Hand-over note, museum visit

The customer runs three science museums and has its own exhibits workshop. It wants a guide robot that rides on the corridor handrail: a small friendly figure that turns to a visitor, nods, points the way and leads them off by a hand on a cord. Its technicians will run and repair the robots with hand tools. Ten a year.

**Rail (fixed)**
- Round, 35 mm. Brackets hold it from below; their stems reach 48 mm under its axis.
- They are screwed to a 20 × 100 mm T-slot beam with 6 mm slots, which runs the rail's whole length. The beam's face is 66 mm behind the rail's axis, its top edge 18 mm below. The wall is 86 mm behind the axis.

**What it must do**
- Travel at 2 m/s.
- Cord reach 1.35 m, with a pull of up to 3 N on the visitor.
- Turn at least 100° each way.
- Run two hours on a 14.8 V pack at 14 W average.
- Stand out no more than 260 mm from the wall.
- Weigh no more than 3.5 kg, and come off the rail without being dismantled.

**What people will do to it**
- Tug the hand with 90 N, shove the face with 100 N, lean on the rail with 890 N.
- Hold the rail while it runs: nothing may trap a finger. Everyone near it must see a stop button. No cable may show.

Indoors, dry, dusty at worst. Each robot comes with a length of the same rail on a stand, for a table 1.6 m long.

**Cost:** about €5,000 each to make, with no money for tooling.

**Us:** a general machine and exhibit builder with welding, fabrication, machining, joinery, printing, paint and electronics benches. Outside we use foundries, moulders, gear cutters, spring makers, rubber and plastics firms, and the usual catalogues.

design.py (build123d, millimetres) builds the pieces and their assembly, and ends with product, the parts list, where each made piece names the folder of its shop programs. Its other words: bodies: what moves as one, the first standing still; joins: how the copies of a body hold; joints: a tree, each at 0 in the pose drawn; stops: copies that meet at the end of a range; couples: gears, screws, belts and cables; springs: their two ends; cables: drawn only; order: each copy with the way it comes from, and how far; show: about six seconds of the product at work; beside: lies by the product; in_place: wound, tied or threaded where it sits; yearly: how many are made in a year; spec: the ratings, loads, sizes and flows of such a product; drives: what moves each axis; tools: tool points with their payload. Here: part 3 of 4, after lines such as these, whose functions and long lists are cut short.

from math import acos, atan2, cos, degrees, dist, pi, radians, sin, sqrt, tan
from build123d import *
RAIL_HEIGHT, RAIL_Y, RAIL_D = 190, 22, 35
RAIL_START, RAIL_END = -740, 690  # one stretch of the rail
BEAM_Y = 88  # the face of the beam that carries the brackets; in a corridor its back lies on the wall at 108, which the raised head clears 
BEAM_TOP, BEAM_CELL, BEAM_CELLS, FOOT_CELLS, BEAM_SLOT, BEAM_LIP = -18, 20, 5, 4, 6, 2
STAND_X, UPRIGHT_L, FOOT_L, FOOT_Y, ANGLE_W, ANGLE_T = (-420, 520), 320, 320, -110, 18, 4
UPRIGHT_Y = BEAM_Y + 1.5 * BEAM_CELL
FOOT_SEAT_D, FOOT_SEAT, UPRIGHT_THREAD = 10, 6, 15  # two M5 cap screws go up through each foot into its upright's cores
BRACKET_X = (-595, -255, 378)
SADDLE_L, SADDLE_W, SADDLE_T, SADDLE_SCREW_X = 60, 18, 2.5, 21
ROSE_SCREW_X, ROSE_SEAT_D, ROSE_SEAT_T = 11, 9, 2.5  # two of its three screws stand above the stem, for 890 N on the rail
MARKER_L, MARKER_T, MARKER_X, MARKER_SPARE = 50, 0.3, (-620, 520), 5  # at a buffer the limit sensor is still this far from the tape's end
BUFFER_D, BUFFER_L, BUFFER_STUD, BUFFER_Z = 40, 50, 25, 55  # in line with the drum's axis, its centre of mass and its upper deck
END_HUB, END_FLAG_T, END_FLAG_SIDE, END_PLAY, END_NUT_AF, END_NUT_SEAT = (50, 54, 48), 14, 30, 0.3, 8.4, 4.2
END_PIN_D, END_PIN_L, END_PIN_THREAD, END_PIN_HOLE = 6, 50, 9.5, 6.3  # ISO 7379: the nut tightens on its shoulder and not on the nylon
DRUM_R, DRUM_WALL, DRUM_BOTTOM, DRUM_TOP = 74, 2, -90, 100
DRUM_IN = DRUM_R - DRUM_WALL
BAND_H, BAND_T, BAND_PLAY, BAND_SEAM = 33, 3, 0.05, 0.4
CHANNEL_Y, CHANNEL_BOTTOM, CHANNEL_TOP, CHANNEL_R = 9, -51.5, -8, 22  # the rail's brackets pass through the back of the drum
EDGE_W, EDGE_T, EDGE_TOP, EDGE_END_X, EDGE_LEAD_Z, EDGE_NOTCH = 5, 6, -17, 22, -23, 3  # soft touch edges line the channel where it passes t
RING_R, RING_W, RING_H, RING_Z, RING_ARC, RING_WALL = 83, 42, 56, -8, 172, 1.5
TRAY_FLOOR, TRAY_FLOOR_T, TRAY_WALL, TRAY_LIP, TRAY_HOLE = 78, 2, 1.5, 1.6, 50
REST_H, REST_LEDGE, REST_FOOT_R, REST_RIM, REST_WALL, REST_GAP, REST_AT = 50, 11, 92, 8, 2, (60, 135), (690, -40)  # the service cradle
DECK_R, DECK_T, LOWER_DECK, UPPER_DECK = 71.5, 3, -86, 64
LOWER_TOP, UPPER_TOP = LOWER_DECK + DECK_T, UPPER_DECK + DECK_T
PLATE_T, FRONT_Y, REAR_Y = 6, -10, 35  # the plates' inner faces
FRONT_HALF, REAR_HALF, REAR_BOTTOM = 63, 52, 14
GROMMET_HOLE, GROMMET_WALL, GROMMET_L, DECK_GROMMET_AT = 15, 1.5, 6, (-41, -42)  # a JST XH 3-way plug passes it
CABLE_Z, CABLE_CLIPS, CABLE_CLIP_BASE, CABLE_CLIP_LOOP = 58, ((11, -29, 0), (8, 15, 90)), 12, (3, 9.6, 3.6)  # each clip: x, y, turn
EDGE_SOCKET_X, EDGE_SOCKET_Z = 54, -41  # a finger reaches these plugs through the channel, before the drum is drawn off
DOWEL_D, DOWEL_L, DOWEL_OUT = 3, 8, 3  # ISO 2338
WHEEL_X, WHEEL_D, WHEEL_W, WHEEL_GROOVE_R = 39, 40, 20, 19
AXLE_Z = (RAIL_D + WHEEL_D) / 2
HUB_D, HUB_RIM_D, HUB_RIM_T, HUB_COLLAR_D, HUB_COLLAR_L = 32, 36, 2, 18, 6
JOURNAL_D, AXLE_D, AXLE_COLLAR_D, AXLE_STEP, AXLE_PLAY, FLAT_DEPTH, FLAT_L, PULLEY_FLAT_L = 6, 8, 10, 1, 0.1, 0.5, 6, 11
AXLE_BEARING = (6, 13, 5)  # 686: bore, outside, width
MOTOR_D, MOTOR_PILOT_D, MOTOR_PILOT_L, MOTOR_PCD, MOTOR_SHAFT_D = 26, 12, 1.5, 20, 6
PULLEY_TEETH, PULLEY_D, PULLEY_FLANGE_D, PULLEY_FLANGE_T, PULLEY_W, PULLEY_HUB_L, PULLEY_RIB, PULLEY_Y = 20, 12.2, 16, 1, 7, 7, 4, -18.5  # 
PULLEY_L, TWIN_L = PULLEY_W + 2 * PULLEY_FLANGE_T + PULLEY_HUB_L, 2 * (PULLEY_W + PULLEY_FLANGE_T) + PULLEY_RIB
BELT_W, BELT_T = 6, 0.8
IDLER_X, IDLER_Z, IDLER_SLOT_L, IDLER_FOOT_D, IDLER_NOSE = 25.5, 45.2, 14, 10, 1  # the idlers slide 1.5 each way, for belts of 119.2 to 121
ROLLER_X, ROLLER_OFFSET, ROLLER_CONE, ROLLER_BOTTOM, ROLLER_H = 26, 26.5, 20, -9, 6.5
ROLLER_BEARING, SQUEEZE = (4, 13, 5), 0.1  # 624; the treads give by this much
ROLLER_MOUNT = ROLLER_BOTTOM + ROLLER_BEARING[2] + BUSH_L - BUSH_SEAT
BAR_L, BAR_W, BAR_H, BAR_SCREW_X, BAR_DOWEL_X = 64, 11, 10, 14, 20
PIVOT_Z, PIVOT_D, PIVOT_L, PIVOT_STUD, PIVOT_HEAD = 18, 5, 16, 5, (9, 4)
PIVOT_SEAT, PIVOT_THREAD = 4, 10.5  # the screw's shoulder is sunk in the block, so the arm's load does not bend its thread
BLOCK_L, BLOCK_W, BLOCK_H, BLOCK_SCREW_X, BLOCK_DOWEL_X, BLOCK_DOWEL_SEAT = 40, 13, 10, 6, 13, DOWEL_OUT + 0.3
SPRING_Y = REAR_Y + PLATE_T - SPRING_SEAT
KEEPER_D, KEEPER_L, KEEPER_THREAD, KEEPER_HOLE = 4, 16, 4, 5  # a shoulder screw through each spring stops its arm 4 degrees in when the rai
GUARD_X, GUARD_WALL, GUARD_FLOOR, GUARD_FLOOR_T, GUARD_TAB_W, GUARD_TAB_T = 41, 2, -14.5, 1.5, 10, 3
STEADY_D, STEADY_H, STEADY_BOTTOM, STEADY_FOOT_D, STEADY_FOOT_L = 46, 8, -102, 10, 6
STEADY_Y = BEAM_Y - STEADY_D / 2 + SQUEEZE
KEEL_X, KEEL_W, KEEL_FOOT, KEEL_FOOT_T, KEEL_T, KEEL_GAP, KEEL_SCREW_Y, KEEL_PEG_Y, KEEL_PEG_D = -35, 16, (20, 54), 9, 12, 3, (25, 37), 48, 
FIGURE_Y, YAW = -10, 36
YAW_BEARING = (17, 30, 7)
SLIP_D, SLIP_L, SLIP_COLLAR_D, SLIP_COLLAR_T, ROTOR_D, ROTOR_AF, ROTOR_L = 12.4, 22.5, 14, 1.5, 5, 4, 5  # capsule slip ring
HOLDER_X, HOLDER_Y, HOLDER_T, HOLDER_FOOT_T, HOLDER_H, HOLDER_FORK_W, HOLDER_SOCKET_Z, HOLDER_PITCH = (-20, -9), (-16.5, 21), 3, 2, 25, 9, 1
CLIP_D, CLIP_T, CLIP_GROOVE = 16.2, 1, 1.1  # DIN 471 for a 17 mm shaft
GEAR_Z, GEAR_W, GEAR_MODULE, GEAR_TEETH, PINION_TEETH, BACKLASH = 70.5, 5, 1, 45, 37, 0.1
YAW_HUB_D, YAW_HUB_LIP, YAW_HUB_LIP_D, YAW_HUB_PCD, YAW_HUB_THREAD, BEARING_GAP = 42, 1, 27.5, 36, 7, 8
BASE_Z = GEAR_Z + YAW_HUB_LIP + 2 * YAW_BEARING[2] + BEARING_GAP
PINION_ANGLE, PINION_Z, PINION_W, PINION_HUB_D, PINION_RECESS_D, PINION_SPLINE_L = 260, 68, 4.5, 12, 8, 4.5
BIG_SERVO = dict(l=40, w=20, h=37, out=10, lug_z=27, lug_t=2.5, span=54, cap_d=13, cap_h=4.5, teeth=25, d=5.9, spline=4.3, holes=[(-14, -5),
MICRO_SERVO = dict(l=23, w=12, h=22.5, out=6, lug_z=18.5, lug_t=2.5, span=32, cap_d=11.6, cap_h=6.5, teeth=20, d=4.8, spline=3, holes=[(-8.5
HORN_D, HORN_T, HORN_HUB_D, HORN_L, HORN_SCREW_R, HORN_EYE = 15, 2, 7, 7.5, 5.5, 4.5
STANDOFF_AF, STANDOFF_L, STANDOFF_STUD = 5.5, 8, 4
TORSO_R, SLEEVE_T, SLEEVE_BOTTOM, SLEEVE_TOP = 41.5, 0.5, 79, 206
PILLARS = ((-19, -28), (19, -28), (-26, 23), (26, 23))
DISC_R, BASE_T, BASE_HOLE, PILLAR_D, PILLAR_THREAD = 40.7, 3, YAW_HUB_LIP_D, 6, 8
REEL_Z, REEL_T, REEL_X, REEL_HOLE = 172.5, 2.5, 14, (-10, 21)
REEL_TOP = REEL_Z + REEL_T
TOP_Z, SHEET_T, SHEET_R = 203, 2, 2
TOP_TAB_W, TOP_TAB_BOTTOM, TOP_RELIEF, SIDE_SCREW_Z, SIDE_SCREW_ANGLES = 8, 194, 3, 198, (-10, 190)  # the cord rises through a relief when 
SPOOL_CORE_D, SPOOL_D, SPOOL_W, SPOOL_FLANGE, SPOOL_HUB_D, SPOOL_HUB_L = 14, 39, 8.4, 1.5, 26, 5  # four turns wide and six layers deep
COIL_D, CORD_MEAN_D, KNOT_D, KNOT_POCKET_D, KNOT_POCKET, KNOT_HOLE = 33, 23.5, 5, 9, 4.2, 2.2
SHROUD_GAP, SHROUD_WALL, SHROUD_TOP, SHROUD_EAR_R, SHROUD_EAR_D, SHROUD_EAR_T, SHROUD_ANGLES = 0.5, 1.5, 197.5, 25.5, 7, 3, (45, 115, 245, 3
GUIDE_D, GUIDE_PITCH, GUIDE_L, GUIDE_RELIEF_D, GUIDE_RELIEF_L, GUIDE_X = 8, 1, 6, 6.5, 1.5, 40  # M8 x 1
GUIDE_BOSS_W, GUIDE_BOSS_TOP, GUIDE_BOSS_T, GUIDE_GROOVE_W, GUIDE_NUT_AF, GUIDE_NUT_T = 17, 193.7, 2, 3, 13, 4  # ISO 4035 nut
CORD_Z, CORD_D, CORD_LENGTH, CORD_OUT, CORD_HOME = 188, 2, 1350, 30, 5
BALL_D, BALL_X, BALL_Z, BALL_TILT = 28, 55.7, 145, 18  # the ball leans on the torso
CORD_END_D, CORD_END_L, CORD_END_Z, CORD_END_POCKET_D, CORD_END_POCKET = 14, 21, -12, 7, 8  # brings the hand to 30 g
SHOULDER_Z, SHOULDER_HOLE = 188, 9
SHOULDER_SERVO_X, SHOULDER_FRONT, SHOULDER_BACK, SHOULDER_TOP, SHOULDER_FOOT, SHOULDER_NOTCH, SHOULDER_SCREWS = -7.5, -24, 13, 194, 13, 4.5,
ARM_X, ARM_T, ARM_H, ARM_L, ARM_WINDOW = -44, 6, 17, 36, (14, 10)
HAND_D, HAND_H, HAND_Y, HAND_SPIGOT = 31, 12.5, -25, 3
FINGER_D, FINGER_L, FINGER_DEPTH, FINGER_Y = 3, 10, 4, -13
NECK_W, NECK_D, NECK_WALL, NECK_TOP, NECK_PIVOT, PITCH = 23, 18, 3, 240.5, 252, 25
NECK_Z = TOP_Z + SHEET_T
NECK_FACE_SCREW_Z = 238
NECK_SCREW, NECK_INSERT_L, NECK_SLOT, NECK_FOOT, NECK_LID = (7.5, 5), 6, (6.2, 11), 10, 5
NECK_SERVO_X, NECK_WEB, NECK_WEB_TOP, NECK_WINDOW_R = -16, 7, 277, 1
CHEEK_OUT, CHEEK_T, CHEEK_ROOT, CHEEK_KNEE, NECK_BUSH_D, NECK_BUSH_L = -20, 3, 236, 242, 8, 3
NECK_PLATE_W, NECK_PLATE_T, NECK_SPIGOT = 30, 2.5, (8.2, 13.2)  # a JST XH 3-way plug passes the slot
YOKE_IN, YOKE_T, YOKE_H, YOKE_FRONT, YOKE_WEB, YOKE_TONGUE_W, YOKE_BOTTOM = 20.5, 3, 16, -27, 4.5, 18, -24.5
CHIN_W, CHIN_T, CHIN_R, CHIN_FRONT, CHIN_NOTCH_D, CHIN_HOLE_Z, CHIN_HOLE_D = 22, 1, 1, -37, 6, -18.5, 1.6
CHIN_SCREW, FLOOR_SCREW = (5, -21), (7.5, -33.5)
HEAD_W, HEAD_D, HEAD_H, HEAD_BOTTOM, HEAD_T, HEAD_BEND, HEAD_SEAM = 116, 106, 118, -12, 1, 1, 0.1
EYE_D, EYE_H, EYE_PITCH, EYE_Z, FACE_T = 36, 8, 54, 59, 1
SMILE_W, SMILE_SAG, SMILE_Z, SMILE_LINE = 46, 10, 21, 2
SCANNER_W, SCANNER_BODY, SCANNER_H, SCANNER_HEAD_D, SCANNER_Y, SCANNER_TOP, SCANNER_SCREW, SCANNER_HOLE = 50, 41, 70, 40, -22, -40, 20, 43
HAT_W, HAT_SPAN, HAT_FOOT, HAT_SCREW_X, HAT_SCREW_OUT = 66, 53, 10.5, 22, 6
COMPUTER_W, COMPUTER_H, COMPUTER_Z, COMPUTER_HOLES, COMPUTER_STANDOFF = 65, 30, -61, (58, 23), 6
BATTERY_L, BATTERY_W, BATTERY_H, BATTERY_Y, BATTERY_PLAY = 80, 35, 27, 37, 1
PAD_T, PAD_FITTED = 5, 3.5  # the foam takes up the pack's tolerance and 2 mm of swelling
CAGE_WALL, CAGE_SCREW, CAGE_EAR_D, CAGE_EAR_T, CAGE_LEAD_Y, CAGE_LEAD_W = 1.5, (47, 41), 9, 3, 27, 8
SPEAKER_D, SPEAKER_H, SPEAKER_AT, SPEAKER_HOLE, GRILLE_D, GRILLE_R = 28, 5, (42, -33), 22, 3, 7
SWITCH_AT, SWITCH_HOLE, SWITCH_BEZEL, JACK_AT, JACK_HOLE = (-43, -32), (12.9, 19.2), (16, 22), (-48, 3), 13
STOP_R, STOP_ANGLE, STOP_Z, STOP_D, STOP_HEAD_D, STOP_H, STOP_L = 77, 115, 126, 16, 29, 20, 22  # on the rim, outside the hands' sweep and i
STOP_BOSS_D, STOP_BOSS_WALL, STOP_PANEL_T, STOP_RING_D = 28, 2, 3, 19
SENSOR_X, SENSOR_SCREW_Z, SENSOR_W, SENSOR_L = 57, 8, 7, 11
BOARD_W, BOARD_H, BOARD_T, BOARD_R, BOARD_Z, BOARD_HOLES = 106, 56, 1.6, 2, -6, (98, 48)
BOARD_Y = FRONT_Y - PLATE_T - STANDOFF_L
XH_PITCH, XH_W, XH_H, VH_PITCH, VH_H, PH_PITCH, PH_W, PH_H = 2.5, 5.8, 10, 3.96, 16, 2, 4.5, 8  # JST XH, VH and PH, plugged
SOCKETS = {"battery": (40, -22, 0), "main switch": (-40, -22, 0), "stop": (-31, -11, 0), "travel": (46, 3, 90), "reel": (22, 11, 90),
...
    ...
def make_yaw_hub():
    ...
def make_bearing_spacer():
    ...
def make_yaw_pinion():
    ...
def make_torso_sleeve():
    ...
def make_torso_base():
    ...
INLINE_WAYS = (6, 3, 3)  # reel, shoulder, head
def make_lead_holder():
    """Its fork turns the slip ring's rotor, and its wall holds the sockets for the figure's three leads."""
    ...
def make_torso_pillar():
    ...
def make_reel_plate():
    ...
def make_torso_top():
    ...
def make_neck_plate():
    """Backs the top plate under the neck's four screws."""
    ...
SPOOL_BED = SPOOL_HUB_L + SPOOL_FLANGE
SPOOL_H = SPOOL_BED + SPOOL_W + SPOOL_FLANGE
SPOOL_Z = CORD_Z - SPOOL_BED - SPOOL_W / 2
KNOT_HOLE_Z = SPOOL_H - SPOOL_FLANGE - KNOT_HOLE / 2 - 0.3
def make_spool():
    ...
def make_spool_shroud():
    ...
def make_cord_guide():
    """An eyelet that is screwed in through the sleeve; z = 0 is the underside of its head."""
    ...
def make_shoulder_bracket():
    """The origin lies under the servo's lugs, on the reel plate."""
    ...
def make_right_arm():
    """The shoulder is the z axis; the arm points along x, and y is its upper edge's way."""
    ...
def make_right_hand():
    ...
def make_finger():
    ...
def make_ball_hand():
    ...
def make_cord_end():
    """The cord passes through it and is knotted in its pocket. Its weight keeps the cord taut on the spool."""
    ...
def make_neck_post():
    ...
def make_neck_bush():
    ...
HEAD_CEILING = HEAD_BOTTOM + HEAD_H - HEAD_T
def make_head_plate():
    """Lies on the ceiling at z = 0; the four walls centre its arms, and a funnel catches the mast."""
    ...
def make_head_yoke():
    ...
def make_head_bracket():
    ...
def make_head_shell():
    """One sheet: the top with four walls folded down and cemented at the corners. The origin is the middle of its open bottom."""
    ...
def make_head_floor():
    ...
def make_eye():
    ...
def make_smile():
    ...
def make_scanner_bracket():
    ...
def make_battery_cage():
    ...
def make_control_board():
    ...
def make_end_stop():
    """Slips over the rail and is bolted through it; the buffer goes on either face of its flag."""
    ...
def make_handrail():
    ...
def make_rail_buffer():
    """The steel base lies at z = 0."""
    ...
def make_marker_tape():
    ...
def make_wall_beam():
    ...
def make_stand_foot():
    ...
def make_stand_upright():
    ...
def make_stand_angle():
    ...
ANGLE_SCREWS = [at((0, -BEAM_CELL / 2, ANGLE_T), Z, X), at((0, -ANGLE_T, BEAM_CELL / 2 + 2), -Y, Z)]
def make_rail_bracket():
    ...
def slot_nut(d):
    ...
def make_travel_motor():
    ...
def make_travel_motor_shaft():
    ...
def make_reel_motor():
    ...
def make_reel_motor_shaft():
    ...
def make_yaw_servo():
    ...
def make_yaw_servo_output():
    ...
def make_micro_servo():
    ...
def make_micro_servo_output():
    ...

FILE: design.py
def make_servo_horn():
    with BuildPart() as horn:
        Cylinder(HORN_HUB_D / 2, HORN_L, align=UP)
        with Locations((0, 0, HORN_L)):
            Cylinder(HORN_D / 2, HORN_T, align=DOWN)
        Hole(CLEAR[2] / 2)
        with BuildSketch():
            Polygon(*spline_points(MICRO_SERVO["teeth"], MICRO_SERVO["d"] + 0.04), align=None)
        extrude(amount=MICRO_SERVO["spline"], mode=Mode.SUBTRACT)
        with Locations([(s * HORN_SCREW_R, 0, HORN_L) for s in SIDES]):
            drill(2, HORN_T)
    return horn.part


def pulley(length, tracks, screw_z):
    """Flanges and hub are one diameter; each track is cut into it."""
    with BuildPart() as part:
        Cylinder(PULLEY_FLANGE_D / 2, length, align=UP)
        with BuildSketch(*[Plane.XY.offset(z) for z in tracks]):
            Circle(PULLEY_FLANGE_D)
            Circle(PULLEY_D / 2, mode=Mode.SUBTRACT)
            with PolarLocations(PULLEY_D / 2 - 0.15, PULLEY_TEETH):
                Circle(0.6)
        extrude(amount=PULLEY_W, mode=Mode.SUBTRACT)
        Hole(JOURNAL_D / 2)
        with Locations(at((PULLEY_FLANGE_D / 2, 0, screw_z), X)):
            drill(3, PULLEY_FLANGE_D / 2)
    return part.part


PULLEY_SCREW_Z = PULLEY_L - PULLEY_HUB_L / 2


def make_pulley():
    return pulley(PULLEY_L, [PULLEY_FLANGE_T], PULLEY_SCREW_Z)


def make_twin_pulley():
    return pulley(TWIN_L, TWIN_TRACKS, TWIN_L / 2)


def make_belt():
    """From the motor's pulley at the origin to a wheel's on the x axis; the idler presses on the back of the upper span."""
    motor, wheel, idler = (0, 0), (WHEEL_X, 0), (IDLER_X, IDLER_Z - AXLE_Z)
    reach = PULLEY_D / 2 + BELT_T + ROLLER_BEARING[1] / 2
    leaves = lambda c, s: degrees(atan2(idler[1] - c[1], idler[0] - c[0]) + s * acos(reach / dist(c, idler)))
    a, b = leaves(motor, 1), leaves(wheel, -1)
    with BuildPart() as belt:
        with BuildSketch():
            for r, mode in ((PULLEY_D / 2 + BELT_T, Mode.ADD), (PULLEY_D / 2, Mode.SUBTRACT)):
                with BuildLine():
                    CenterArc(motor, r, a, 270 - a)
                    Line((0, -r), (WHEEL_X, -r))
                    CenterArc(wheel, r, -90, 90 + b)
                    Line(polar(r, b, wheel), polar(r - reach, b, idler))
                    CenterArc(idler, reach - r, 180 + a, b - a)
                    Line(polar(r - reach, a, idler), polar(r, a))
                make_face(mode=mode)
        extrude(amount=BELT_W / 2, both=True)
    return belt.part


def make_cord_coil():
    with BuildPart() as coil:
        with Locations((0, 0, SPOOL_BED)):
            Cylinder(COIL_D / 2, SPOOL_W, align=UP)
        Hole(SPOOL_CORE_D / 2)
        with Locations(at((0, 0, KNOT_HOLE_Z), -X)):
            Cylinder(CORD_D / 2, SPOOL_CORE_D / 2 + 1, align=UP)
        with Locations((0, 0, SPOOL_H - KNOT_POCKET + KNOT_D / 2 + 0.1)):
            Sphere(KNOT_D / 2)
    return coil.part


def make_slip_ring():
    """The collar lies on z = 0."""
    with BuildPart() as ring:
        Cylinder(SLIP_D / 2, SLIP_L, align=DOWN)
        Cylinder(SLIP_COLLAR_D / 2, SLIP_COLLAR_T, align=UP)
        with Locations((0, 0, SLIP_COLLAR_T)):
            drill(ROTOR_D + 0.05, 2 * ROTOR_L)
    return ring.part


def make_slip_ring_rotor():
    with BuildPart() as rotor:
        with BuildSketch(Plane.XY.offset(SLIP_COLLAR_T)):
            Circle(ROTOR_D / 2)
            Rectangle(ROTOR_D + 1, ROTOR_AF, mode=Mode.INTERSECT)
        extrude(amount=ROTOR_L)
        with Locations((0, 0, SLIP_COLLAR_T)):
            Cylinder(ROTOR_D / 2, 2 * ROTOR_L, align=DOWN)
    return rotor.part


def inner_ring(bore, outside, width):
    with BuildPart() as ring:
        Cylinder((bore + 0.32 * (outside - bore)) / 2, width, align=UP)
        Hole(bore / 2)
    return ring.part


def outer_ring(bore, outside, width):
    with BuildPart() as ring:
        Cylinder(outside / 2, width, align=UP)
        Hole((bore + 0.32 * (outside - bore)) / 2 + 0.03)
        with Locations((0, 0, 0), (0, 0, width)):  # the shields lie back from the faces
            Cylinder((outside - 0.32 * (outside - bore)) / 2, 0.6, mode=Mode.SUBTRACT)
    return ring.part


def make_circlip():
    with BuildPart() as clip:
        with BuildSketch():
            with Locations((0.4, 0)):
                Circle(CLIP_D / 2 + 1.8)
            with Locations([(-CLIP_D / 2 - 1.3, s * 2.6) for s in SIDES]):
                Circle(1.6)
                Circle(0.7, mode=Mode.SUBTRACT)
            Circle(CLIP_D / 2, mode=Mode.SUBTRACT)
            Rectangle(CLIP_D, 2.4, align=(Align.MAX, Align.CENTER), mode=Mode.SUBTRACT)
        extrude(amount=CLIP_T)
    return clip.part


# ======== Bought: electrics
def make_scanner():
    """The base lies at z = 0; the optical head points down."""
    with BuildPart() as scanner:
        Box(SCANNER_W, SCANNER_W, SCANNER_BODY, align=DOWN)
        fillet(scanner.edges().filter_by(Axis.Z), 3)
        Cylinder(SCANNER_HEAD_D / 2, SCANNER_H, align=DOWN)
        chamfer(scanner.edges().sort_by(Axis.Z)[0], 2)
        with Locations([(s * SCANNER_SCREW, s * SCANNER_SCREW) for s in SIDES]):
            drill(3, 6)
    return scanner.part


def make_computer():
    with BuildPart() as computer:
        with BuildSketch():
            RectangleRounded(COMPUTER_W, COMPUTER_H, 3)
            with GridLocations(*COMPUTER_HOLES, 2, 2):
                Circle(1.4, mode=Mode.SUBTRACT)
        extrude(amount=1.4)
        for x, y, size in ((-4, -2, (14, 14, 2.6)), (13, -2, (12, 12, 3)), (-18, 12, (8, 6, 4.4)), (4, 12, (13, 6, 5)), (-22, -2, (11, 12, 2.8))):  # chips, USB and link sockets, card
            with Locations((x, y, 0)):
                Box(*size, align=UP)
    return computer.part


def make_battery():
    with BuildPart() as pack:
        Box(BATTERY_L, BATTERY_W, BATTERY_H, align=UP)
        fillet(pack.edges(), 2)
    return pack.part


def make_battery_pad():
    """Drawn at its free thickness."""
    with BuildPart() as pad:
        with BuildSketch():
            RectangleRounded(BATTERY_L, BATTERY_W, 2)
        extrude(amount=PAD_T)
    return pad.part


def make_speaker():
    with BuildPart() as speaker:
        Cylinder(SPEAKER_D / 2, 2.5, align=UP)
        Cylinder(8, SPEAKER_H, align=UP)
        Cone(SPEAKER_HOLE / 2, 5, 1.5, align=UP, mode=Mode.SUBTRACT)
    return speaker.part


def make_main_switch():
    with BuildPart() as switch:
        Box(21, 15, 2, align=UP)
        Box(19, 12.7, 11, align=DOWN)
        Box(7.8, 4.8, 17.1, align=DOWN)
        with BuildSketch(Plane.XZ):
            Polygon((-8.3, 2), (8.3, 2), (8.3, 5.1), (-8.3, 3.1), align=None)
        extrude(amount=5, both=True)
    return switch.part


def make_charge_socket():
    with BuildPart() as socket:
        Cylinder(5, 2, align=UP)
        Cylinder(4, 8, align=DOWN)
        Cylinder(3.25, 13, align=DOWN)
        with Locations((0, 0, 2)):
            drill(5.6, 10)
    return socket.part


def make_stop_button():
    with BuildPart() as button:
        Cylinder(STOP_D / 2, STOP_L, align=DOWN)
        for d, height in ((STOP_D + 4, 4), (12, STOP_H)):
            Cylinder(d / 2, height, align=UP)
        with Locations((0, 0, STOP_H)):
            Cylinder(STOP_HEAD_D / 2, 10, align=DOWN)
        fillet(button.edges().sort_by(Axis.Z)[-1], 6)
    return button.part


def make_limit_sensor():
    with BuildPart() as sensor:
        Box(SENSOR_W, 10, SENSOR_L, align=UP)
        with BuildSketch():
            SlotCenterToCenter(2 * SENSOR_SCREW_Z, SENSOR_W, rotation=90)
            with Locations([(0, s * SENSOR_SCREW_Z) for s in SIDES]):
                Circle(CLEAR[2.5] / 2, mode=Mode.SUBTRACT)
        extrude(amount=2)
    return sensor.part


def touch_edge(side):
    """A rubber strip that is stuck to the drum along the channel's lower rim."""
    with BuildPart() as edge:
        with BuildSketch(Plane.YZ):
            for out, mode in ((EDGE_W, Mode.ADD), (0, Mode.SUBTRACT)):
                bend = (CHANNEL_Y + CHANNEL_R, CHANNEL_BOTTOM + CHANNEL_R)
                with BuildLine():
                    CenterArc(bend, CHANNEL_R + out, 180, 90)
                    Polyline((bend[0], CHANNEL_BOTTOM - out), (DRUM_R, CHANNEL_BOTTOM - out), (DRUM_R, EDGE_TOP), (CHANNEL_Y - out, EDGE_TOP), (CHANNEL_Y - out, bend[1]))
                make_face(mode=mode)
        extrude(amount=2 * DRUM_R, dir=X * side)
        Cylinder(DRUM_R + EDGE_T, 2 * DRUM_TOP, mode=Mode.INTERSECT)
        Cylinder(DRUM_R + BAND_PLAY, 2 * DRUM_TOP, mode=Mode.SUBTRACT)
        Box(2 * EDGE_END_X, 4 * DRUM_R, 2 * DRUM_TOP, mode=Mode.SUBTRACT)  # it ends short of the back, which passes the brackets' roses
    return edge.part


def make_left_touch_edge():
    return touch_edge(-1)


def make_right_touch_edge():
    return touch_edge(1)


def make_grommet():
    with BuildPart() as grommet:
        Cylinder(GROMMET_HOLE / 2 + 0.15, GROMMET_L - 0.5, align=DOWN)
        Cylinder(GROMMET_HOLE / 2 + 1, 1, align=UP)
        Hole(GROMMET_HOLE / 2 - GROMMET_WALL)
    return grommet.part


def make_cable_clip():
    """The adhesive base lies at z = 0; its loop is drawn closed."""
    width, *window = CABLE_CLIP_LOOP
    with BuildPart() as clip:
        Box(CABLE_CLIP_BASE, CABLE_CLIP_BASE, 1.5, align=DOWN)
        Box(width, CABLE_CLIP_BASE, UPPER_DECK - CABLE_Z + 2.6, align=DOWN)
        with Locations((0, 0, CABLE_Z - UPPER_DECK)):
            Box(width, *window, mode=Mode.SUBTRACT)
    return clip.part


def plugged_socket(ways, pitch, depth, height):
    """A keyed socket with its plug in it."""
    length = (ways + 1) * pitch - 0.1
    with BuildPart() as socket:
        Box(length, depth, 0.7 * height, align=UP)
        Box(length - 1.6, depth - 1.6, height, align=UP)
        with Locations([(s * (ways - 1) * pitch / 2, -depth / 2, 0.2 * height) for s in SIDES]):  # key slots
            Box(1, 1.2, height, align=UP, mode=Mode.SUBTRACT)
    return socket.part


# ======== Bought: fasteners; a screw's origin is under its head
HEADS = {"button": {2.5: (4.7, 1.4, 1.5), 3: (5.7, 1.65, 2), 4: (7.6, 2.2, 2.5), 5: (9.5, 2.75, 3)}, "pan": {2: (4, 1.6, 0), 2.2: (4.2, 1.8, 0)}}


def screw(d, length):
    """ISO 7380 button head from M2.5 up; below that a pan head with a cross recess."""
    across, high, key = {**HEADS["button"], **HEADS["pan"]}[d]
    with BuildPart() as part:
        with BuildSketch(Plane.XZ):
            with BuildLine():
                edge = (0.15 if key else 0.45) * high
                Polyline((0.22 * across, high), (0, high), (0, -length), (0.38 * d, -length), (d / 2, 0.12 * d - length), (d / 2, 0), (across / 2, 0), (across / 2, edge))
                RadiusArc((across / 2, edge), (0.22 * across, high), -0.6 * across)
            make_face()
        revolve(axis=Axis.Z)
        with BuildSketch(Plane.XY.offset(high)):
            if key:
                RegularPolygon(key / 2, 6, major_radius=False)
            else:
                Rectangle(0.5 * across, 0.5)
                Rectangle(0.5, 0.5 * across)
        extrude(amount=-0.6 * high, mode=Mode.SUBTRACT)
    return part.part


def cap_screw(d, length, head, key):
    """ISO 4762."""
    with BuildPart() as part:
        Cylinder(head / 2, d, align=UP)
        Cylinder(d / 2, length, align=DOWN)
        chamfer(rims(part, d, head) + rims(part, -length, d), 0.5)
        with BuildSketch(Plane.XY.offset(d)):
            RegularPolygon(key / 2, 6, major_radius=False)
        extrude(amount=-d / 2, mode=Mode.SUBTRACT)
    return part.part


def set_screw(length):
    with BuildPart() as part:
        Cylinder(1.5, length, align=DOWN)
        chamfer(part.edges().sort_by(Axis.Z)[0], 0.35)
        with BuildSketch():
            RegularPolygon(0.75, 6, major_radius=False)
        extrude(amount=-1.5, mode=Mode.SUBTRACT)
    return part.part


def make_wood_screw():
    with BuildPart() as part:
        with BuildSketch(Plane.XZ):
            Polygon((0, 0), (0, -16), (0.1, -16), (1.5, -12.4), (1.5, -1.5), (3, 0), align=None)
        revolve(axis=Axis.Z)
    return part.part


def shoulder_screw(length, thread, d=KEEPER_D, head=(7, 3)):
    """The origin is at the end of its shoulder; its thread is a size smaller."""
    with BuildPart() as part:
        Cylinder(d / 2 - 0.02, length, align=UP)
        Cylinder((d - 1) / 2, thread, align=DOWN)
        with Locations((0, 0, length)):
            Cylinder(head[0] / 2, head[1], align=UP)
        with BuildSketch(Plane.XY.offset(length + head[1])):
            RegularPolygon(d / 4, 6, major_radius=False)
        extrude(amount=-d / 2, mode=Mode.SUBTRACT)
    return part.part


def nut(d, across, height):
    """A hexagon nut."""
    with BuildPart() as part:
        with BuildSketch():
            RegularPolygon(across / 2, 6, major_radius=False)
            Circle(d / 2, mode=Mode.SUBTRACT)
        extrude(amount=height)
    return part.part


def pin(d, length, edge):
    with BuildPart() as part:
        Cylinder(d / 2, length, align=UP)
        chamfer(part.edges().filter_by(GeomType.CIRCLE), edge)
    return part.part


def standoff(length, stud):
    with BuildPart() as part:
        with BuildSketch():
            RegularPolygon(STANDOFF_AF / 2, 6, major_radius=False)
        extrude(amount=length)
        Cylinder(1.5, stud, align=DOWN)
        with Locations((0, 0, length)):
            drill(3, 6.5)
    return part.part


def sleeve(outside, bore, length, align=UP):
    with BuildPart() as part:
        Cylinder(outside / 2, length, align=align)
        Hole(bore / 2)
    return part.part


def make_stop_nut():
    """A ring with two notches for the switch maker's tube key."""
    with BuildPart() as ring:
        Cylinder(STOP_RING_D / 2, 4, align=DOWN)
        Hole(STOP_D / 2)
        with Locations((0, 0, -4)):
            Box(STOP_RING_D, 3, 1.5, align=UP, mode=Mode.SUBTRACT)
    return ring.part


# ======== Places
DRUM = Pos(0, 0, RAIL_HEIGHT)
RAIL = DRUM * Pos(0, RAIL_Y, 0)
FIGURE = DRUM * Pos(0, FIGURE_Y, 0) * Rot(0, 0, YAW)
HEAD = FIGURE * Pos(0, 0, NECK_PIVOT) * Rot(-PITCH, 0, 0)
CHEEK = FIGURE * at((CHEEK_OUT, 0, NECK_PIVOT), -X)
FACE = HEAD * at((0, -HEAD_D / 2, 0), -Y, X)
BALL = FIGURE * Pos(BALL_X, 0, BALL_Z) * Rot(0, -BALL_TILT, 0)
ARM = FIGURE * at((ARM_X, 0, SHOULDER_Z), -X, -Y)
AXLES = [DRUM * at((s * WHEEL_X, FRONT_Y, AXLE_Z), Y, Z) for s in (1, -1)]  # right, left
TWIN = DRUM * at((0, PULLEY_Y, AXLE_Z), -Y, Z)
PULLEYS = [DRUM * at((WHEEL_X, PULLEY_Y, AXLE_Z), -Y, Z), DRUM * at((-WHEEL_X, PULLEY_Y - TWIN_L, AXLE_Z), Y, Z)]  # the left one is turned round for the outer belt
ROLLERS = [DRUM * Pos(s * ROLLER_X, RAIL_Y + t * ROLLER_OFFSET, ROLLER_BOTTOM) for t in SIDES for s in SIDES]  # two fixed, two sprung
IDLERS = [DRUM * at((x, y + ROLLER_BEARING[2] / 2, z), -Y, Z) for (x, z), y in zip(IDLER_SLOTS, BELT_Y)]
STEADY = DRUM * Pos(0, STEADY_Y, STEADY_BOTTOM)
CLAMPS = [DRUM * Pos(s * ROLLER_X, RAIL_Y + ROLLER_OFFSET, PIVOT_Z) for s in SIDES]
AXLE_BEARINGS = [a * Pos(0, 0, z) for z in (-AXLE_BEARING[2], REAR_Y - FRONT_Y) for a in AXLES]  # two in front, two behind
YAW_BEARINGS = [FIGURE * Pos(0, 0, z) for z in (GEAR_Z + YAW_HUB_LIP, BASE_Z - YAW_BEARING[2])]
PINION_TURN = PINION_ANGLE - 180 + (180 + (PINION_ANGLE - YAW) * GEAR_TEETH) / PINION_TEETH
PINION = DRUM * Pos(*PINION_AT, PINION_Z) * Rot(0, 0, PINION_TURN)
YAW_SERVO_Z = PINION_Z - BIG_SERVO["h"] - BIG_SERVO["cap_h"]
MICRO_SERVOS = [FIGURE * at((SHOULDER_SERVO_X, 0, SHOULDER_Z), -X, -Y), FIGURE * at((NECK_SERVO_X, 0, NECK_PIVOT), X, Z)]  # shoulder, head
MICRO_OUT = MICRO_SERVO["h"] + MICRO_SERVO["cap_h"]
HORNS = [MICRO_SERVOS[0] * Pos(0, 0, MICRO_OUT), HEAD * at((NECK_SERVO_X + MICRO_OUT, 0, 0), X, Y)]
SPOOL = FIGURE * Pos(REEL_X, 0, SPOOL_Z)
GUIDE = FIGURE * at((GUIDE_X, 0, CORD_Z), X, Z)
BASE_TOP = BASE_Z + BASE_T
INLINE = [FIGURE * at((HOLDER_X[0] + HOLDER_T, k * HOLDER_PITCH, BASE_TOP + HOLDER_SOCKET_Z), -X, Z) for k in range(len(INLINE_WAYS))]
EDGE_SOCKETS = [DRUM * at((s * EDGE_SOCKET_X, FRONT_Y - PLATE_T, EDGE_SOCKET_Z), Y, X) for s in SIDES]
BUFFERS = [DRUM * at((x - s * END_FLAG_T / 2, 0, BUFFER_Z), X * -s) for s, x in zip(SIDES, END_X)]
ANGLES = [Pos(x + s * BEAM_CELL / 2, BEAM_Y + BEAM_CELL, z) for z in (BEAM_CELL, RAIL_HEIGHT + BEAM_TOP) for x in STAND_X for s in SIDES]  # on the feet, on the beam
BRACKET_SCREWS = [DRUM * at((bracket + x, BEAM_Y - ROSE_SEAT_T, z), -Y, X) for bracket in BRACKET_X for x, z in ROSE_SCREWS]
STAND_SCREWS = [angle * hole * Rot(0, 0, 90 * (k < 4 and hole is ANGLE_SCREWS[0])) for hole in ANGLE_SCREWS for k, angle in enumerate(ANGLES)]
SLIP_Z = BASE_TOP - SLIP_COLLAR_T
HAT_FRONT = SCANNER_Y - HAT_SPAN / 2
socket_place = lambda name: DRUM * at((SOCKETS[name][0], BOARD_Y - BOARD_T, SOCKETS[name][1]), -Y, X) * Rot(0, 0, SOCKETS[name][2])
down_at = lambda frame, places, z: [frame * Pos(x, y, z) for x, y in places]
up_at = lambda frame, places, z: [frame * at((x, y, z), -Z) for x, y in places]
across_at = lambda places, y, way: [DRUM * at((x, y, z), way) for x, z in places]

if __name__ == "__main__":
    m3x6, m3x8, m3x10, m25x5, m25x6, m2x4, m2x5, m2x8, tapping = (screw(*size) for size in ((3, 6), (3, 8), (3, 10), (2.5, 5), (2.5, 6), (2, 4), (2, 5), (2, 8), (2.2, 6.5)))
    short_standoff, short_set_screw, dowel = standoff(STANDOFF_L, STANDOFF_STUD), set_screw(5), pin(DOWEL_D, DOWEL_L, LEAD_IN)
    many = lambda piece, places: [place * piece for place in places]
    assembly = Compound(children=[
        DRUM * at((RAIL_START, BEAM_Y + BEAM_CELL / 2, BEAM_TOP - BEAM_CELLS * BEAM_CELL / 2), X, Y) * make_wall_beam(),  # Wall beam-1
        *many(make_stand_foot(), [at((x, FOOT_Y, BEAM_CELL / 2), Y, Z) for x in STAND_X]),  # Stand foot
        *many(make_stand_upright(), [at((x, UPRIGHT_Y, BEAM_CELL), Z, Y) for x in STAND_X]),  # Stand upright
        *many(cap_screw(5, 25, 8.5, 4), [at((x + s * BEAM_CELL / 2, UPRIGHT_Y, FOOT_SEAT), -Z) for x in STAND_X for s in SIDES]),  # Foot screw
        *many(make_stand_angle(), ANGLES),  # Stand angle
        RAIL * make_handrail(),  # Handrail-1
        *many(make_rail_bracket(), [RAIL * Pos(x, 0, 0) for x in BRACKET_X]),  # Rail bracket
        *many(slot_nut(5), [place * Pos(0, 0, -ANGLE_T - BEAM_LIP) for place in STAND_SCREWS] + [place * Pos(0, 0, -ROSE_SEAT_T - BEAM_LIP) for place in BRACKET_SCREWS]),  # Slot nut
        *many(cap_screw(5, 8, 8.5, 4), BRACKET_SCREWS),  # Bracket screw
        *many(screw(5, 8), STAND_SCREWS),  # Wall screw
        *many(make_wood_screw(), up_at(RAIL, [(x + s * SADDLE_SCREW_X, 0) for x in BRACKET_X for s in SIDES], -RAIL_D / 2 - SADDLE_T)),  # Rail screw
        *many(make_marker_tape(), [RAIL * at((x, 0, 0), X) for x in MARKER_X]),  # Marker tape
        *many(make_end_stop(), [RAIL * Pos(x, 0, 0) for x in END_X]),  # End stop
        *many(shoulder_screw(END_PIN_L, END_PIN_THREAD, END_PIN_D, (10, 4.5)), [RAIL * at((x, END_PIN_L - END_HUB[1] / 2, 0), -Y) for x in END_X]),  # End stop bolt
        *many(nut(5, 8, 4.7), [RAIL * at((x, END_PIN_L - END_HUB[1] / 2, 0), Y, X) for x in END_X]),  # End stop nut
        *many(make_rail_buffer(), BUFFERS),  # Rail buffer
        *many(sleeve(16, 8.4, 1.6), [b * at((0, 0, -END_FLAG_T), -Z) for b in BUFFERS]),  # Buffer washer
        *many(nut(8, 13, 6.8), [b * at((0, 0, -END_FLAG_T - 1.6), -Z) for b in BUFFERS]),  # Buffer nut
        Pos(*REST_AT, 0) * make_service_cradle(),  # Service cradle-1
        # Carriage
        DRUM * Pos(0, FRONT_Y, 0) * make_front_plate(),  # Front plate-1
        DRUM * Pos(0, REAR_Y, 0) * make_rear_plate(),  # Rear plate-1
        *many(make_plate_spacer(), across_at(SPACERS, FRONT_Y, Y)),  # Plate spacer

        *many(m3x10, across_at(SPACERS, FRONT_Y - PLATE_T, -Y) + across_at(SPACERS, REAR_Y + PLATE_T, Y)),  # Spacer screw
        *many(outer_ring(*AXLE_BEARING), AXLE_BEARINGS),  # Axle bearing outer
        *many(inner_ring(*AXLE_BEARING), AXLE_BEARINGS),  # Axle bearing inner
        *many(make_drive_axle(), AXLES),  # Drive axle
        *many(make_wheel_hub(), [a * Pos(0, 0, AXLE_SEAT) for a in AXLES]),  # Wheel hub
        *many(make_tyre(), [a * Pos(0, 0, AXLE_SEAT + HUB_L - WHEEL_W) for a in AXLES]),  # Tyre
        *many(short_set_screw, [a * at((AXLE_D / 2 - FLAT_DEPTH + 5, 0, AXLE_SEAT + HUB_COLLAR_L / 2), X) for a in AXLES]),  # Wheel set screw
        DRUM * at((0, FRONT_Y, AXLE_Z), -Y, X) * make_travel_motor(),  # Travel motor-1
        DRUM * at((0, FRONT_Y, AXLE_Z), -Y, Z) * make_travel_motor_shaft(),  # Travel motor shaft-1
        *many(m3x10, across_at(TRAVEL_SCREWS, FRONT_Y - PLATE_T, -Y)),  # Motor screw
        *many(make_pulley(), PULLEYS),  # Pulley
        TWIN * make_twin_pulley(),  # Twin pulley-1
        *many(short_set_screw, [p * at((JOURNAL_D / 2 - FLAT_DEPTH + 5, 0, z), X) for p, z in zip(PULLEYS + [TWIN], (PULLEY_SCREW_Z, PULLEY_SCREW_Z, TWIN_L / 2))]),  # Pulley set screw
        *many(make_belt(), [DRUM * at((0, y, AXLE_Z), Y * -s, X * s) for s, y in zip((1, -1), BELT_Y)]),  # Belt
        IDLERS[0] * Pos(0, 0, -IDLER_POST_L[0]) * make_short_idler_post(),  # Short idler post-1
        IDLERS[1] * Pos(0, 0, -IDLER_POST_L[1]) * make_long_idler_post(),  # Long idler post-1
        IDLERS[0] * Pos(0, 0, ROLLER_BEARING[2]) * screw(4, 20),  # Short idler screw-1
        IDLERS[1] * Pos(0, 0, ROLLER_BEARING[2]) * screw(4, 30),  # Long idler screw-1
        *many(slot_nut(4), [DRUM * at((x, FRONT_Y, z), -Y, Z) for x, z in IDLER_SLOTS]),  # Idler nut
        DRUM * make_belt_guard(),  # Belt guard-1
        *many(dowel, across_at(BAR_DOWELS, FRONT_Y + DOWEL_OUT, -Y) + across_at(BLOCK_DOWELS, REAR_Y + PLATE_T + DOWEL_OUT, -Y) + up_at(FIGURE, HUB_DOWELS, BASE_Z + DOWEL_OUT)),  # Dowel
        DRUM * Pos(0, FRONT_Y, ROLLER_MOUNT) * make_roller_bar(),  # Roller bar-1
        *many(screw(3, 14), across_at([(s * BAR_SCREW_X, ROLLER_MOUNT + BAR_H / 2) for s in SIDES], FRONT_Y - PLATE_T, -Y)),  # Bar screw
        DRUM * Pos(0, REAR_Y + PLATE_T, PIVOT_Z) * make_pivot_block(),  # Pivot block-1
        *many(screw(3, 18), across_at([(s * BLOCK_SCREW_X, PIVOT_Z) for s in SIDES], REAR_Y + PLATE_T + BLOCK_W, Y)),  # Block screw
        *many(make_clamp_arm(), CLAMPS),  # Clamp arm
        *many(shoulder_screw(PIVOT_L, PIVOT_STUD, PIVOT_D, PIVOT_HEAD), [DRUM * at((s * (BLOCK_L / 2 - PIVOT_SEAT), RAIL_Y + ROLLER_OFFSET, PIVOT_Z), X * s) for s in SIDES]),  # Pivot screw
        *many(make_clamp_spring(), across_at(SPRINGS, SPRING_Y, Y)),  # Clamp spring
        *many(shoulder_screw(KEEPER_L, KEEPER_THREAD), across_at(SPRINGS, SPRING_Y, Y)),  # Keeper screw
        *many(make_side_roller(), ROLLERS),  # Side roller
        STEADY * make_steady_wheel(),  # Steady wheel-1
        *many(outer_ring(*ROLLER_BEARING), ROLLERS + [STEADY] + IDLERS),  # Roller bearing outer
        *many(inner_ring(*ROLLER_BEARING), ROLLERS + [STEADY] + IDLERS),  # Roller bearing inner
        *many(make_roller_bush(), [r * Pos(0, 0, ROLLER_BEARING[2]) for r in ROLLERS]),  # Roller bush
        STEADY * Pos(0, 0, ROLLER_BEARING[2]) * make_steady_bush(),  # Steady bush-1
        *many(screw(4, 16), [r * Rot(180, 0, 0) for r in ROLLERS]),  # Roller screw
        STEADY * Rot(180, 0, 0) * screw(4, 10),  # Steady screw-1
        DRUM * Pos(0, STEADY_Y, LOWER_TOP) * screw(4, 8),  # Steady bush screw-1
        *many(make_limit_sensor(), [DRUM * at((s * SENSOR_X, FRONT_Y, 0), Y, X) for s in SIDES]),  # Limit sensor
        *many(m25x6, across_at(SENSOR_SCREWS, FRONT_Y + 2, Y)),  # Sensor screw
        DRUM * make_front_guard(),  # Front guard-1
        DRUM * make_rear_guard(),  # Rear guard-1
        *many(m3x8, across_at(FRONT_GUARD_SCREWS, FRONT_Y + GUARD_TAB_T, Y) + across_at(REAR_GUARD_SCREWS, REAR_Y + PLATE_T + GUARD_TAB_T, Y) + across_at(BELT_GUARD_SCREWS, FRONT_Y - PLATE_T - GUARD_TAB_T, -Y)),  # Guard screw
        *many(plugged_socket(3, XH_PITCH, XH_W, XH_H), EDGE_SOCKETS),  # Edge socket
        DRUM * Pos(KEEL_X, 0, 0) * make_keel(),  # Keel-1
        *many(screw(4, 12), up_at(DRUM, KEEL_SCREWS, LOWER_DECK - KEEL_FOOT_T)),  # Keel screw
        # Upper deck and yaw drive
        DRUM * Pos(0, 0, UPPER_DECK) * make_upper_deck(),  # Upper deck-1
        *many(m3x8, down_at(DRUM, FRONT_EDGE + REAR_EDGE, UPPER_TOP)),  # Upper deck screw
        DRUM * Pos(0, FIGURE_Y, UPPER_TOP) * make_yaw_post(),  # Yaw post-1
        *many(m3x6, up_at(DRUM * Pos(0, FIGURE_Y, 0), POST_SCREWS, UPPER_DECK)),  # Post screw
        DRUM * Pos(0, FIGURE_Y, SLIP_Z) * make_slip_ring(),  # Slip ring-1
        FIGURE * Pos(0, 0, SLIP_Z) * make_slip_ring_rotor(),  # Slip ring rotor-1
        *many(make_grommet(), [DRUM * Pos(*DECK_GROMMET_AT, UPPER_TOP), FIGURE * Pos(*REEL_HOLE, REEL_TOP)]),  # Grommet
        *many(make_cable_clip(), [DRUM * Pos(x, y, UPPER_DECK) * Rot(0, 0, turn) for x, y, turn in CABLE_CLIPS]),  # Cable clip
        *many(outer_ring(*YAW_BEARING), YAW_BEARINGS),  # Yaw bearing outer
        *many(inner_ring(*YAW_BEARING), YAW_BEARINGS),  # Yaw bearing inner
        YAW_BEARINGS[0] * Pos(0, 0, YAW_BEARING[2]) * make_bearing_spacer(),  # Bearing spacer-1
        FIGURE * Pos(0, 0, GEAR_Z) * make_yaw_hub(),  # Yaw hub-1
        DRUM * Pos(0, FIGURE_Y, BASE_Z) * make_circlip(),  # Circlip-1
        *many(short_standoff, up_at(DRUM, SERVO_POSTS, UPPER_DECK)),  # Servo standoff
        DRUM * Pos(*PINION_AT, YAW_SERVO_Z) * make_yaw_servo(),  # Yaw servo-1
        PINION * make_yaw_servo_output(),  # Yaw servo output-1
        *many(m3x8, up_at(DRUM, SERVO_POSTS, YAW_SERVO_Z + BIG_SERVO["lug_z"])),  # Yaw servo screw
        PINION * make_yaw_pinion(),  # Yaw pinion-1
        PINION * Pos(0, 0, PINION_SPLINE_L) * sleeve(7, 3.2, 0.5),  # Pinion washer-1
        PINION * Pos(0, 0, PINION_SPLINE_L + 0.5) * m3x6,  # Pinion screw-1
        # Lower deck and electrics
        DRUM * Pos(0, 0, LOWER_DECK) * make_lower_deck(),  # Lower deck-1
        *many(m3x8, up_at(DRUM, FRONT_EDGE, LOWER_DECK)),  # Lower deck screw
        DRUM * Pos(0, SCANNER_Y, LOWER_TOP) * make_scanner_bracket(),  # Scanner bracket-1
        *many(screw(3, 5), down_at(DRUM, HAT_SCREWS, LOWER_TOP + SHEET_T)),  # Scanner bracket screw
        DRUM * Pos(0, SCANNER_Y, SCANNER_TOP) * make_scanner(),  # Scanner-1
        *many(m3x6, down_at(DRUM, [(s * SCANNER_SCREW, SCANNER_Y + s * SCANNER_SCREW) for s in SIDES], SCANNER_TOP + SHEET_T)),  # Scanner screw
        *many(sleeve(4.2, 2.5, COMPUTER_STANDOFF), across_at(COMPUTER_SCREWS, HAT_FRONT, -Y)),  # Computer standoff
        DRUM * at((0, HAT_FRONT - COMPUTER_STANDOFF, COMPUTER_Z), -Y, X) * make_computer(),  # Computer-1
        *many(m25x6, across_at(COMPUTER_SCREWS, HAT_FRONT - COMPUTER_STANDOFF - 1.4, -Y)),  # Computer screw
        DRUM * Pos(0, BATTERY_Y, LOWER_TOP) * make_battery_pad(),  # Battery pad-1
        DRUM * Pos(0, BATTERY_Y, LOWER_TOP + PAD_FITTED) * make_battery(),  # Battery-1
        DRUM * Pos(0, BATTERY_Y, LOWER_TOP) * make_battery_cage(),  # Battery cage-1
        *many(m3x6, down_at(DRUM, CAGE_SCREWS, LOWER_TOP + CAGE_EAR_T)),  # Cage screw
        DRUM * Pos(*SPEAKER_AT, LOWER_TOP) * make_speaker(),  # Speaker-1
        DRUM * at((*SWITCH_AT, LOWER_DECK), -Z, Y) * make_main_switch(),  # Main switch-1
        DRUM * at((*JACK_AT, LOWER_DECK), -Z) * make_charge_socket(),  # Charge socket-1
        *many(short_standoff, across_at(BOARD_SCREWS, FRONT_Y - PLATE_T, -Y)),  # Board standoff
        DRUM * at((0, BOARD_Y, BOARD_Z), -Y, X) * make_control_board(),  # Control board-1
        *many(m3x6, across_at(BOARD_SCREWS, BOARD_Y - BOARD_T, -Y)),  # Board screw
        *many(plugged_socket(2, VH_PITCH, 8.5, VH_H), map(socket_place, ("battery", "main switch"))),  # Power socket
        socket_place("stop") * plugged_socket(2, PH_PITCH, PH_W, PH_H),  # Stop socket-1
        *many(plugged_socket(6, XH_PITCH, XH_W, XH_H), map(socket_place, ("travel", "reel"))),  # Motor socket
        *many(plugged_socket(3, XH_PITCH, XH_W, XH_H), map(socket_place, ("yaw", "shoulder", "head"))),  # Signal socket
        *many(plugged_socket(3, PH_PITCH, PH_W, PH_H), map(socket_place, ("right limit", "left limit", "right edge", "left edge"))),  # Sensor socket
        socket_place("computer") * plugged_socket(5, XH_PITCH, XH_W, XH_H),  # Computer socket-1
        socket_place("speaker") * plugged_socket(2, XH_PITCH, XH_W, XH_H),  # Speaker socket-1
        # Drum
        DRUM * make_drum_shell(),  # Drum shell-1
        *many(make_band(), [DRUM * Pos(0, 0, z) for z in (DRUM_BOTTOM, DRUM_TOP - BAND_H)]),  # Band
        DRUM * Pos(0, 0, RING_Z) * make_half_ring(),  # Half ring-1
        DRUM * make_left_touch_edge(),  # Left touch edge-1
        DRUM * make_right_touch_edge(),  # Right touch edge-1
        DRUM * Pos(0, 0, TRAY_FLOOR) * make_top_tray(),  # Top tray-1
        *many(screw(3, 14), down_at(DRUM, TRAY_SCREWS, TRAY_FLOOR)),  # Tray screw
        DRUM * Pos(*STOP_AT, STOP_Z) * make_stop_button(),  # Stop button-1
        DRUM * Pos(*STOP_AT, STOP_Z - STOP_PANEL_T) * make_stop_nut(),  # Stop button nut-1
        DRUM * Pos(0, 0, DRUM_BOTTOM) * make_bottom_cover(),  # Bottom cover-1
        *many(m3x8, up_at(DRUM, LUG_SCREWS, DRUM_BOTTOM)),  # Cover screw
        # Torso
        FIGURE * Pos(0, 0, BASE_Z) * make_torso_base(),  # Torso base-1
        *many(m3x8, down_at(FIGURE, HUB_SCREWS[2:], BASE_TOP)),  # Hub screw
        FIGURE * Pos(0, 0, BASE_TOP) * make_lead_holder(),  # Lead holder-1
        *many(m3x10, down_at(FIGURE, HUB_SCREWS[:2], BASE_TOP + HOLDER_FOOT_T)),  # Holder screw
        INLINE[0] * plugged_socket(INLINE_WAYS[0], XH_PITCH, XH_W, XH_H),  # Reel socket-1
        *many(plugged_socket(INLINE_WAYS[1], XH_PITCH, XH_W, XH_H), INLINE[1:]),  # Servo socket
        *many(make_torso_pillar(), down_at(FIGURE, PILLARS, BASE_TOP)),  # Torso pillar
        *many(m3x8, up_at(FIGURE, PILLARS, BASE_Z)),  # Pillar screw
        FIGURE * Pos(0, 0, REEL_Z) * make_reel_plate(),  # Reel plate-1
        FIGURE * Pos(REEL_X, 0, REEL_Z) * make_reel_motor(),  # Reel motor-1
        FIGURE * Pos(REEL_X, 0, REEL_Z) * make_reel_motor_shaft(),  # Reel motor shaft-1
        *many(m3x6, down_at(FIGURE, REEL_SCREWS, REEL_TOP)),  # Reel screw
        SPOOL * make_spool(),  # Spool-1
        SPOOL * at((MOTOR_SHAFT_D / 2 - FLAT_DEPTH + 10, 0, SPOOL_HUB_L / 2), X) * set_screw(10),  # Spool set screw-1
        SPOOL * make_cord_coil(),  # Cord-1
        FIGURE * Pos(REEL_X, 0, REEL_TOP) * make_spool_shroud(),  # Spool shroud-1
        GUIDE * make_cord_guide(),  # Cord guide-1
        GUIDE * Pos(0, 0, -GUIDE_BOSS_T - GUIDE_NUT_T) * nut(GUIDE_D, GUIDE_NUT_AF, GUIDE_NUT_T),  # Guide nut-1
        *many(m25x6, down_at(FIGURE, SHROUD_SCREWS, REEL_TOP + SHROUD_EAR_T)),  # Shroud screw
        FIGURE * Pos(SHOULDER_WALL_X, 0, REEL_TOP) * make_shoulder_bracket(),  # Shoulder bracket-1
        *many(m25x5, down_at(FIGURE, SHOULDER_SCREWS, REEL_TOP + SHEET_T)),  # Shoulder bracket screw
        *many(make_micro_servo(), MICRO_SERVOS),  # Micro servo
        *many(make_micro_servo_output(), HORNS),  # Micro servo output
        *many(m2x5, down_at(MICRO_SERVOS[0], MICRO_SERVO["holes"], MICRO_SERVO["lug_z"] + MICRO_SERVO["lug_t"])),  # Shoulder servo screw
        *many(standoff(TOP_Z - REEL_TOP, 6), down_at(FIGURE, PILLARS, REEL_TOP)),  # Top standoff
        FIGURE * Pos(0, 0, TOP_Z) * make_torso_top(),  # Torso top-1
        *many(m3x6, down_at(FIGURE, PILLARS, NECK_Z)),  # Top screw
        FIGURE * Pos(0, 0, SLEEVE_BOTTOM) * make_torso_sleeve(),  # Torso sleeve-1
        *many(m2x4, [FIGURE * at((*polar(TORSO_R, a), SIDE_SCREW_Z), polar(1, a)) for a in SIDE_SCREW_ANGLES]),  # Sleeve screw
        BALL * make_ball_hand(),  # Ball hand-1
        BALL * Pos(0, 0, CORD_END_Z) * make_cord_end(),  # Cord end-1
        # Right arm
        *many(make_servo_horn(), HORNS),  # Servo horn
        *many(m2x8, [h * Pos(0, 0, HORN_L) for h in HORNS]),  # Horn screw
        ARM * make_right_arm(),  # Right arm-1
        *many(m2x8, down_at(ARM, [(s * HORN_SCREW_R, 0) for s in SIDES], ARM_T)),  # Arm screw
        ARM * Pos(-HAND_Y, 0, ARM_T) * make_right_hand(),  # Right hand-1
        ARM * at((-FINGER_Y, ARM_H / 2 - FINGER_DEPTH, ARM_T / 2), Y) * make_finger(),  # Finger-1
        # Neck and head
        FIGURE * Pos(0, 0, NECK_Z) * make_neck_post(),  # Neck post-1
        *many(sleeve(4, 3, NECK_INSERT_L, DOWN), up_at(FIGURE, NECK_SCREWS, NECK_Z)),  # Neck insert
        FIGURE * Pos(0, 0, TOP_Z - NECK_PLATE_T) * make_neck_plate(),  # Neck plate-1
        *many(m3x10, up_at(FIGURE, NECK_SCREWS, TOP_Z - NECK_PLATE_T)),  # Neck screw
        FIGURE * at((0, -NECK_D / 2, NECK_FACE_SCREW_Z), -Y) * tapping,  # Neck face screw-1
        *many(screw(2.2, 9.5), down_at(MICRO_SERVOS[1], MICRO_SERVO["holes"], MICRO_SERVO["lug_z"] + MICRO_SERVO["lug_t"])),  # Head servo screw
        CHEEK * sleeve(4, 3, CHEEK_T, DOWN),  # Cheek insert-1
        CHEEK * make_neck_bush(),  # Neck bush-1
        CHEEK * Pos(0, 0, NECK_BUSH_L) * m3x6,  # Cheek screw-1
        HEAD * make_head_yoke(),  # Head yoke-1
        *many(m2x5, down_at(HORNS[1], [(s * HORN_SCREW_R, 0) for s in SIDES], HORN_L + YOKE_T)),  # Yoke screw
        HEAD * make_head_bracket(),  # Head bracket-1
        *many(tapping, [HEAD * at((s * CHIN_SCREW[0], YOKE_FRONT - CHIN_T, CHIN_SCREW[1]), -Y) for s in SIDES]),  # Head bracket screw

        HEAD * Pos(0, 0, HEAD_BOTTOM) * make_head_floor(),  # Head floor-1
        *many(sleeve(3, 2, 4, DOWN), up_at(HEAD, [(s * FLOOR_SCREW[0], FLOOR_SCREW[1]) for s in SIDES], HEAD_BOTTOM)),  # Head insert
        *many(m2x5, up_at(HEAD, [(s * FLOOR_SCREW[0], FLOOR_SCREW[1]) for s in SIDES], HEAD_BOTTOM - CHIN_T)),  # Head screw
        HEAD * Pos(0, 0, HEAD_BOTTOM) * make_head_shell(),  # Head shell-1
        HEAD * at((0, 0, HEAD_CEILING), -Z, X) * make_head_plate(),  # Head plate-1
        *many(make_eye(), [FACE * Pos(s * EYE_PITCH / 2, EYE_Z, 0) for s in SIDES]),  # Eye
        FACE * Pos(0, SMILE_Z, 0) * make_smile(),  # Smile-1
    ])

# ======== The product
spot = lambda frame, x=0, y=0, z=0: (frame * Pos(x, y, z)).position
way_of = lambda frame, x, y, z: spot(frame, x, y, z) - spot(frame)
named = lambda piece, *numbers: [f"{piece}-{n}" for n in numbers]
run = lambda piece, start, stop: named(piece, *range(start, stop + 1))
every = lambda piece, count: run(piece, 1, count)
rings = lambda bearing, n: [f"{bearing} outer-{n}", f"{bearing} inner-{n}"]
put = lambda copies, way, travel=30: {"put": [copies] if isinstance(copies, str) else copies, "from": way, "travel": travel}
first = lambda copy: {"put": [copy]}
group = lambda name, steps, way, travel: [{"group": name, "steps": steps}, put("@" + name, way, travel)]
LEFT, BACK = way_of(FIGURE, 1, 0, 0), way_of(FIGURE, 0, 1, 0)
CROWN, GAZE = way_of(HEAD, 0, 0, 1), way_of(HEAD, 0, -1, 0)
in_drum = lambda *points: [("carriage", spot(DRUM, *p)) for p in points]
in_figure = lambda *points: [("figure", spot(FIGURE, *p)) for p in points]
ROUND_PLATE = FRONT_HALF + 3.8  # where leads pass between the front plate and the drum
STOP_LEAD = polar(DRUM_IN - 1.7, STOP_ANGLE)


def cable(d, finish, corners):
    """A cable along straight runs, with a bend of a little over three diameters at each corner."""
    ways = [(b[1] - a[1]).normalized() for a, b in zip(corners, corners[1:])]
    through = [[*corners[0], ways[0]]]
    for (body, corner), before, after in zip(corners[1:], ways, ways[1:]):
        reach = 3.1 * d * tan(radians(before.get_angle(after)) / 2)
        through += [[body, corner - before * reach, before], [body, corner + after * reach, after]] if reach > 1 else [[body, corner, (before + after).normalized()]]
    return {"d": d, "finish": finish, "through": through + [[*corners[-1], ways[-1]]]}


def plug(name, out, height=XH_H, rise=0):
    """The last run of a cable, into its plug on the control board."""
    x, z, _ = SOCKETS[name]
    top = BOARD_Y - BOARD_T - height
    return in_drum((x, top - out, z + rise), (x, top, z + rise))


def down_the_post(x, y, turn_y, leave_x, column, name, out):
    """From the foot of the slip ring, through the front plate's notch and the clip, over the belt guard and down its front to the board."""
    return in_drum((x, FIGURE_Y + y, SLIP_Z - SLIP_L), (x, FIGURE_Y + y, CABLE_Z), (x, turn_y, CABLE_Z), (leave_x, turn_y, CABLE_Z), (*column, CABLE_Z), (*column, 36)) + plug(name, out)


def from_rotor(k, x, y):
    """The slip ring's own leads, to a socket in the lead holder."""
    level, row = BASE_TOP + HOLDER_SOCKET_Z, k * HOLDER_PITCH
    return in_figure((x, y, BASE_TOP + ROTOR_L), (x, y, level), (HOLDER_X[0] + HOLDER_T + 4, row, level), (HOLDER_X[0] + HOLDER_T, row, level))


def inline_plug(k, out):
    """The last run of a figure's lead, into its plug in the lead holder."""
    top = HOLDER_X[0] + HOLDER_T - XH_H
    return in_figure(*[(x, k * HOLDER_PITCH, BASE_TOP + HOLDER_SOCKET_Z) for x in (top - out, top)])


def edge_lead(s):
    """From a touch edge, through its notch in the drum, to its plug in the front plate."""
    y = CHANNEL_Y - EDGE_W / 2
    return in_drum((s * sqrt((DRUM_R + BAND_PLAY) ** 2 - y**2), y, EDGE_LEAD_Z), (s * EDGE_SOCKET_X, y, EDGE_LEAD_Z), (s * EDGE_SOCKET_X, y, EDGE_SOCKET_Z), (s * EDGE_SOCKET_X, FRONT_Y - PLATE_T + XH_H, EDGE_SOCKET_Z))


def from_edge_socket(s):
    return in_drum((s * EDGE_SOCKET_X, FRONT_Y - PLATE_T, EDGE_SOCKET_Z), (s * EDGE_SOCKET_X, -34, EDGE_SOCKET_Z))


def made(material, finish, **more):
    return {"material": material, "finish": finish, **more}


def bought(name, finish=None, grams=None, **more):
    return {"bought": name, **({"finish": finish} if finish else {}), **({"grams": grams} if grams else {}), **more}


thread = lambda male, d, start, stop: {"male": male, "d": d, "pitch": PITCHES[d], "from": start, "to": stop}
face_threads = [thread(False, 3, (0, s * MOTOR_PCD / 2, 0), (0, s * MOTOR_PCD / 2, -6)) for s in SIDES]
standoff_threads = lambda length, stud: [thread(True, 3, (0, 0, 0), (0, 0, -stud)), thread(False, 3, (0, 0, length), (0, 0, length - 6.5))]
servo_threads = lambda s: [thread(False, s["screw"], (0, 0, s["spline"]), (0, 0, s["spline"] - 7))]
pulley_threads = lambda z: [thread(False, 3, (PULLEY_FLANGE_D / 2, 0, z), (JOURNAL_D / 2, 0, z))]
ALLOY, SHEET, STAINLESS, URETHANE, ACETAL = "aluminium 6061-T6", "aluminium 5052-H32", "stainless steel 303", "TPU", "acetal (POM)"
BLACK, WHITE = "#16181a plastic", "#f1f1f1 plastic"
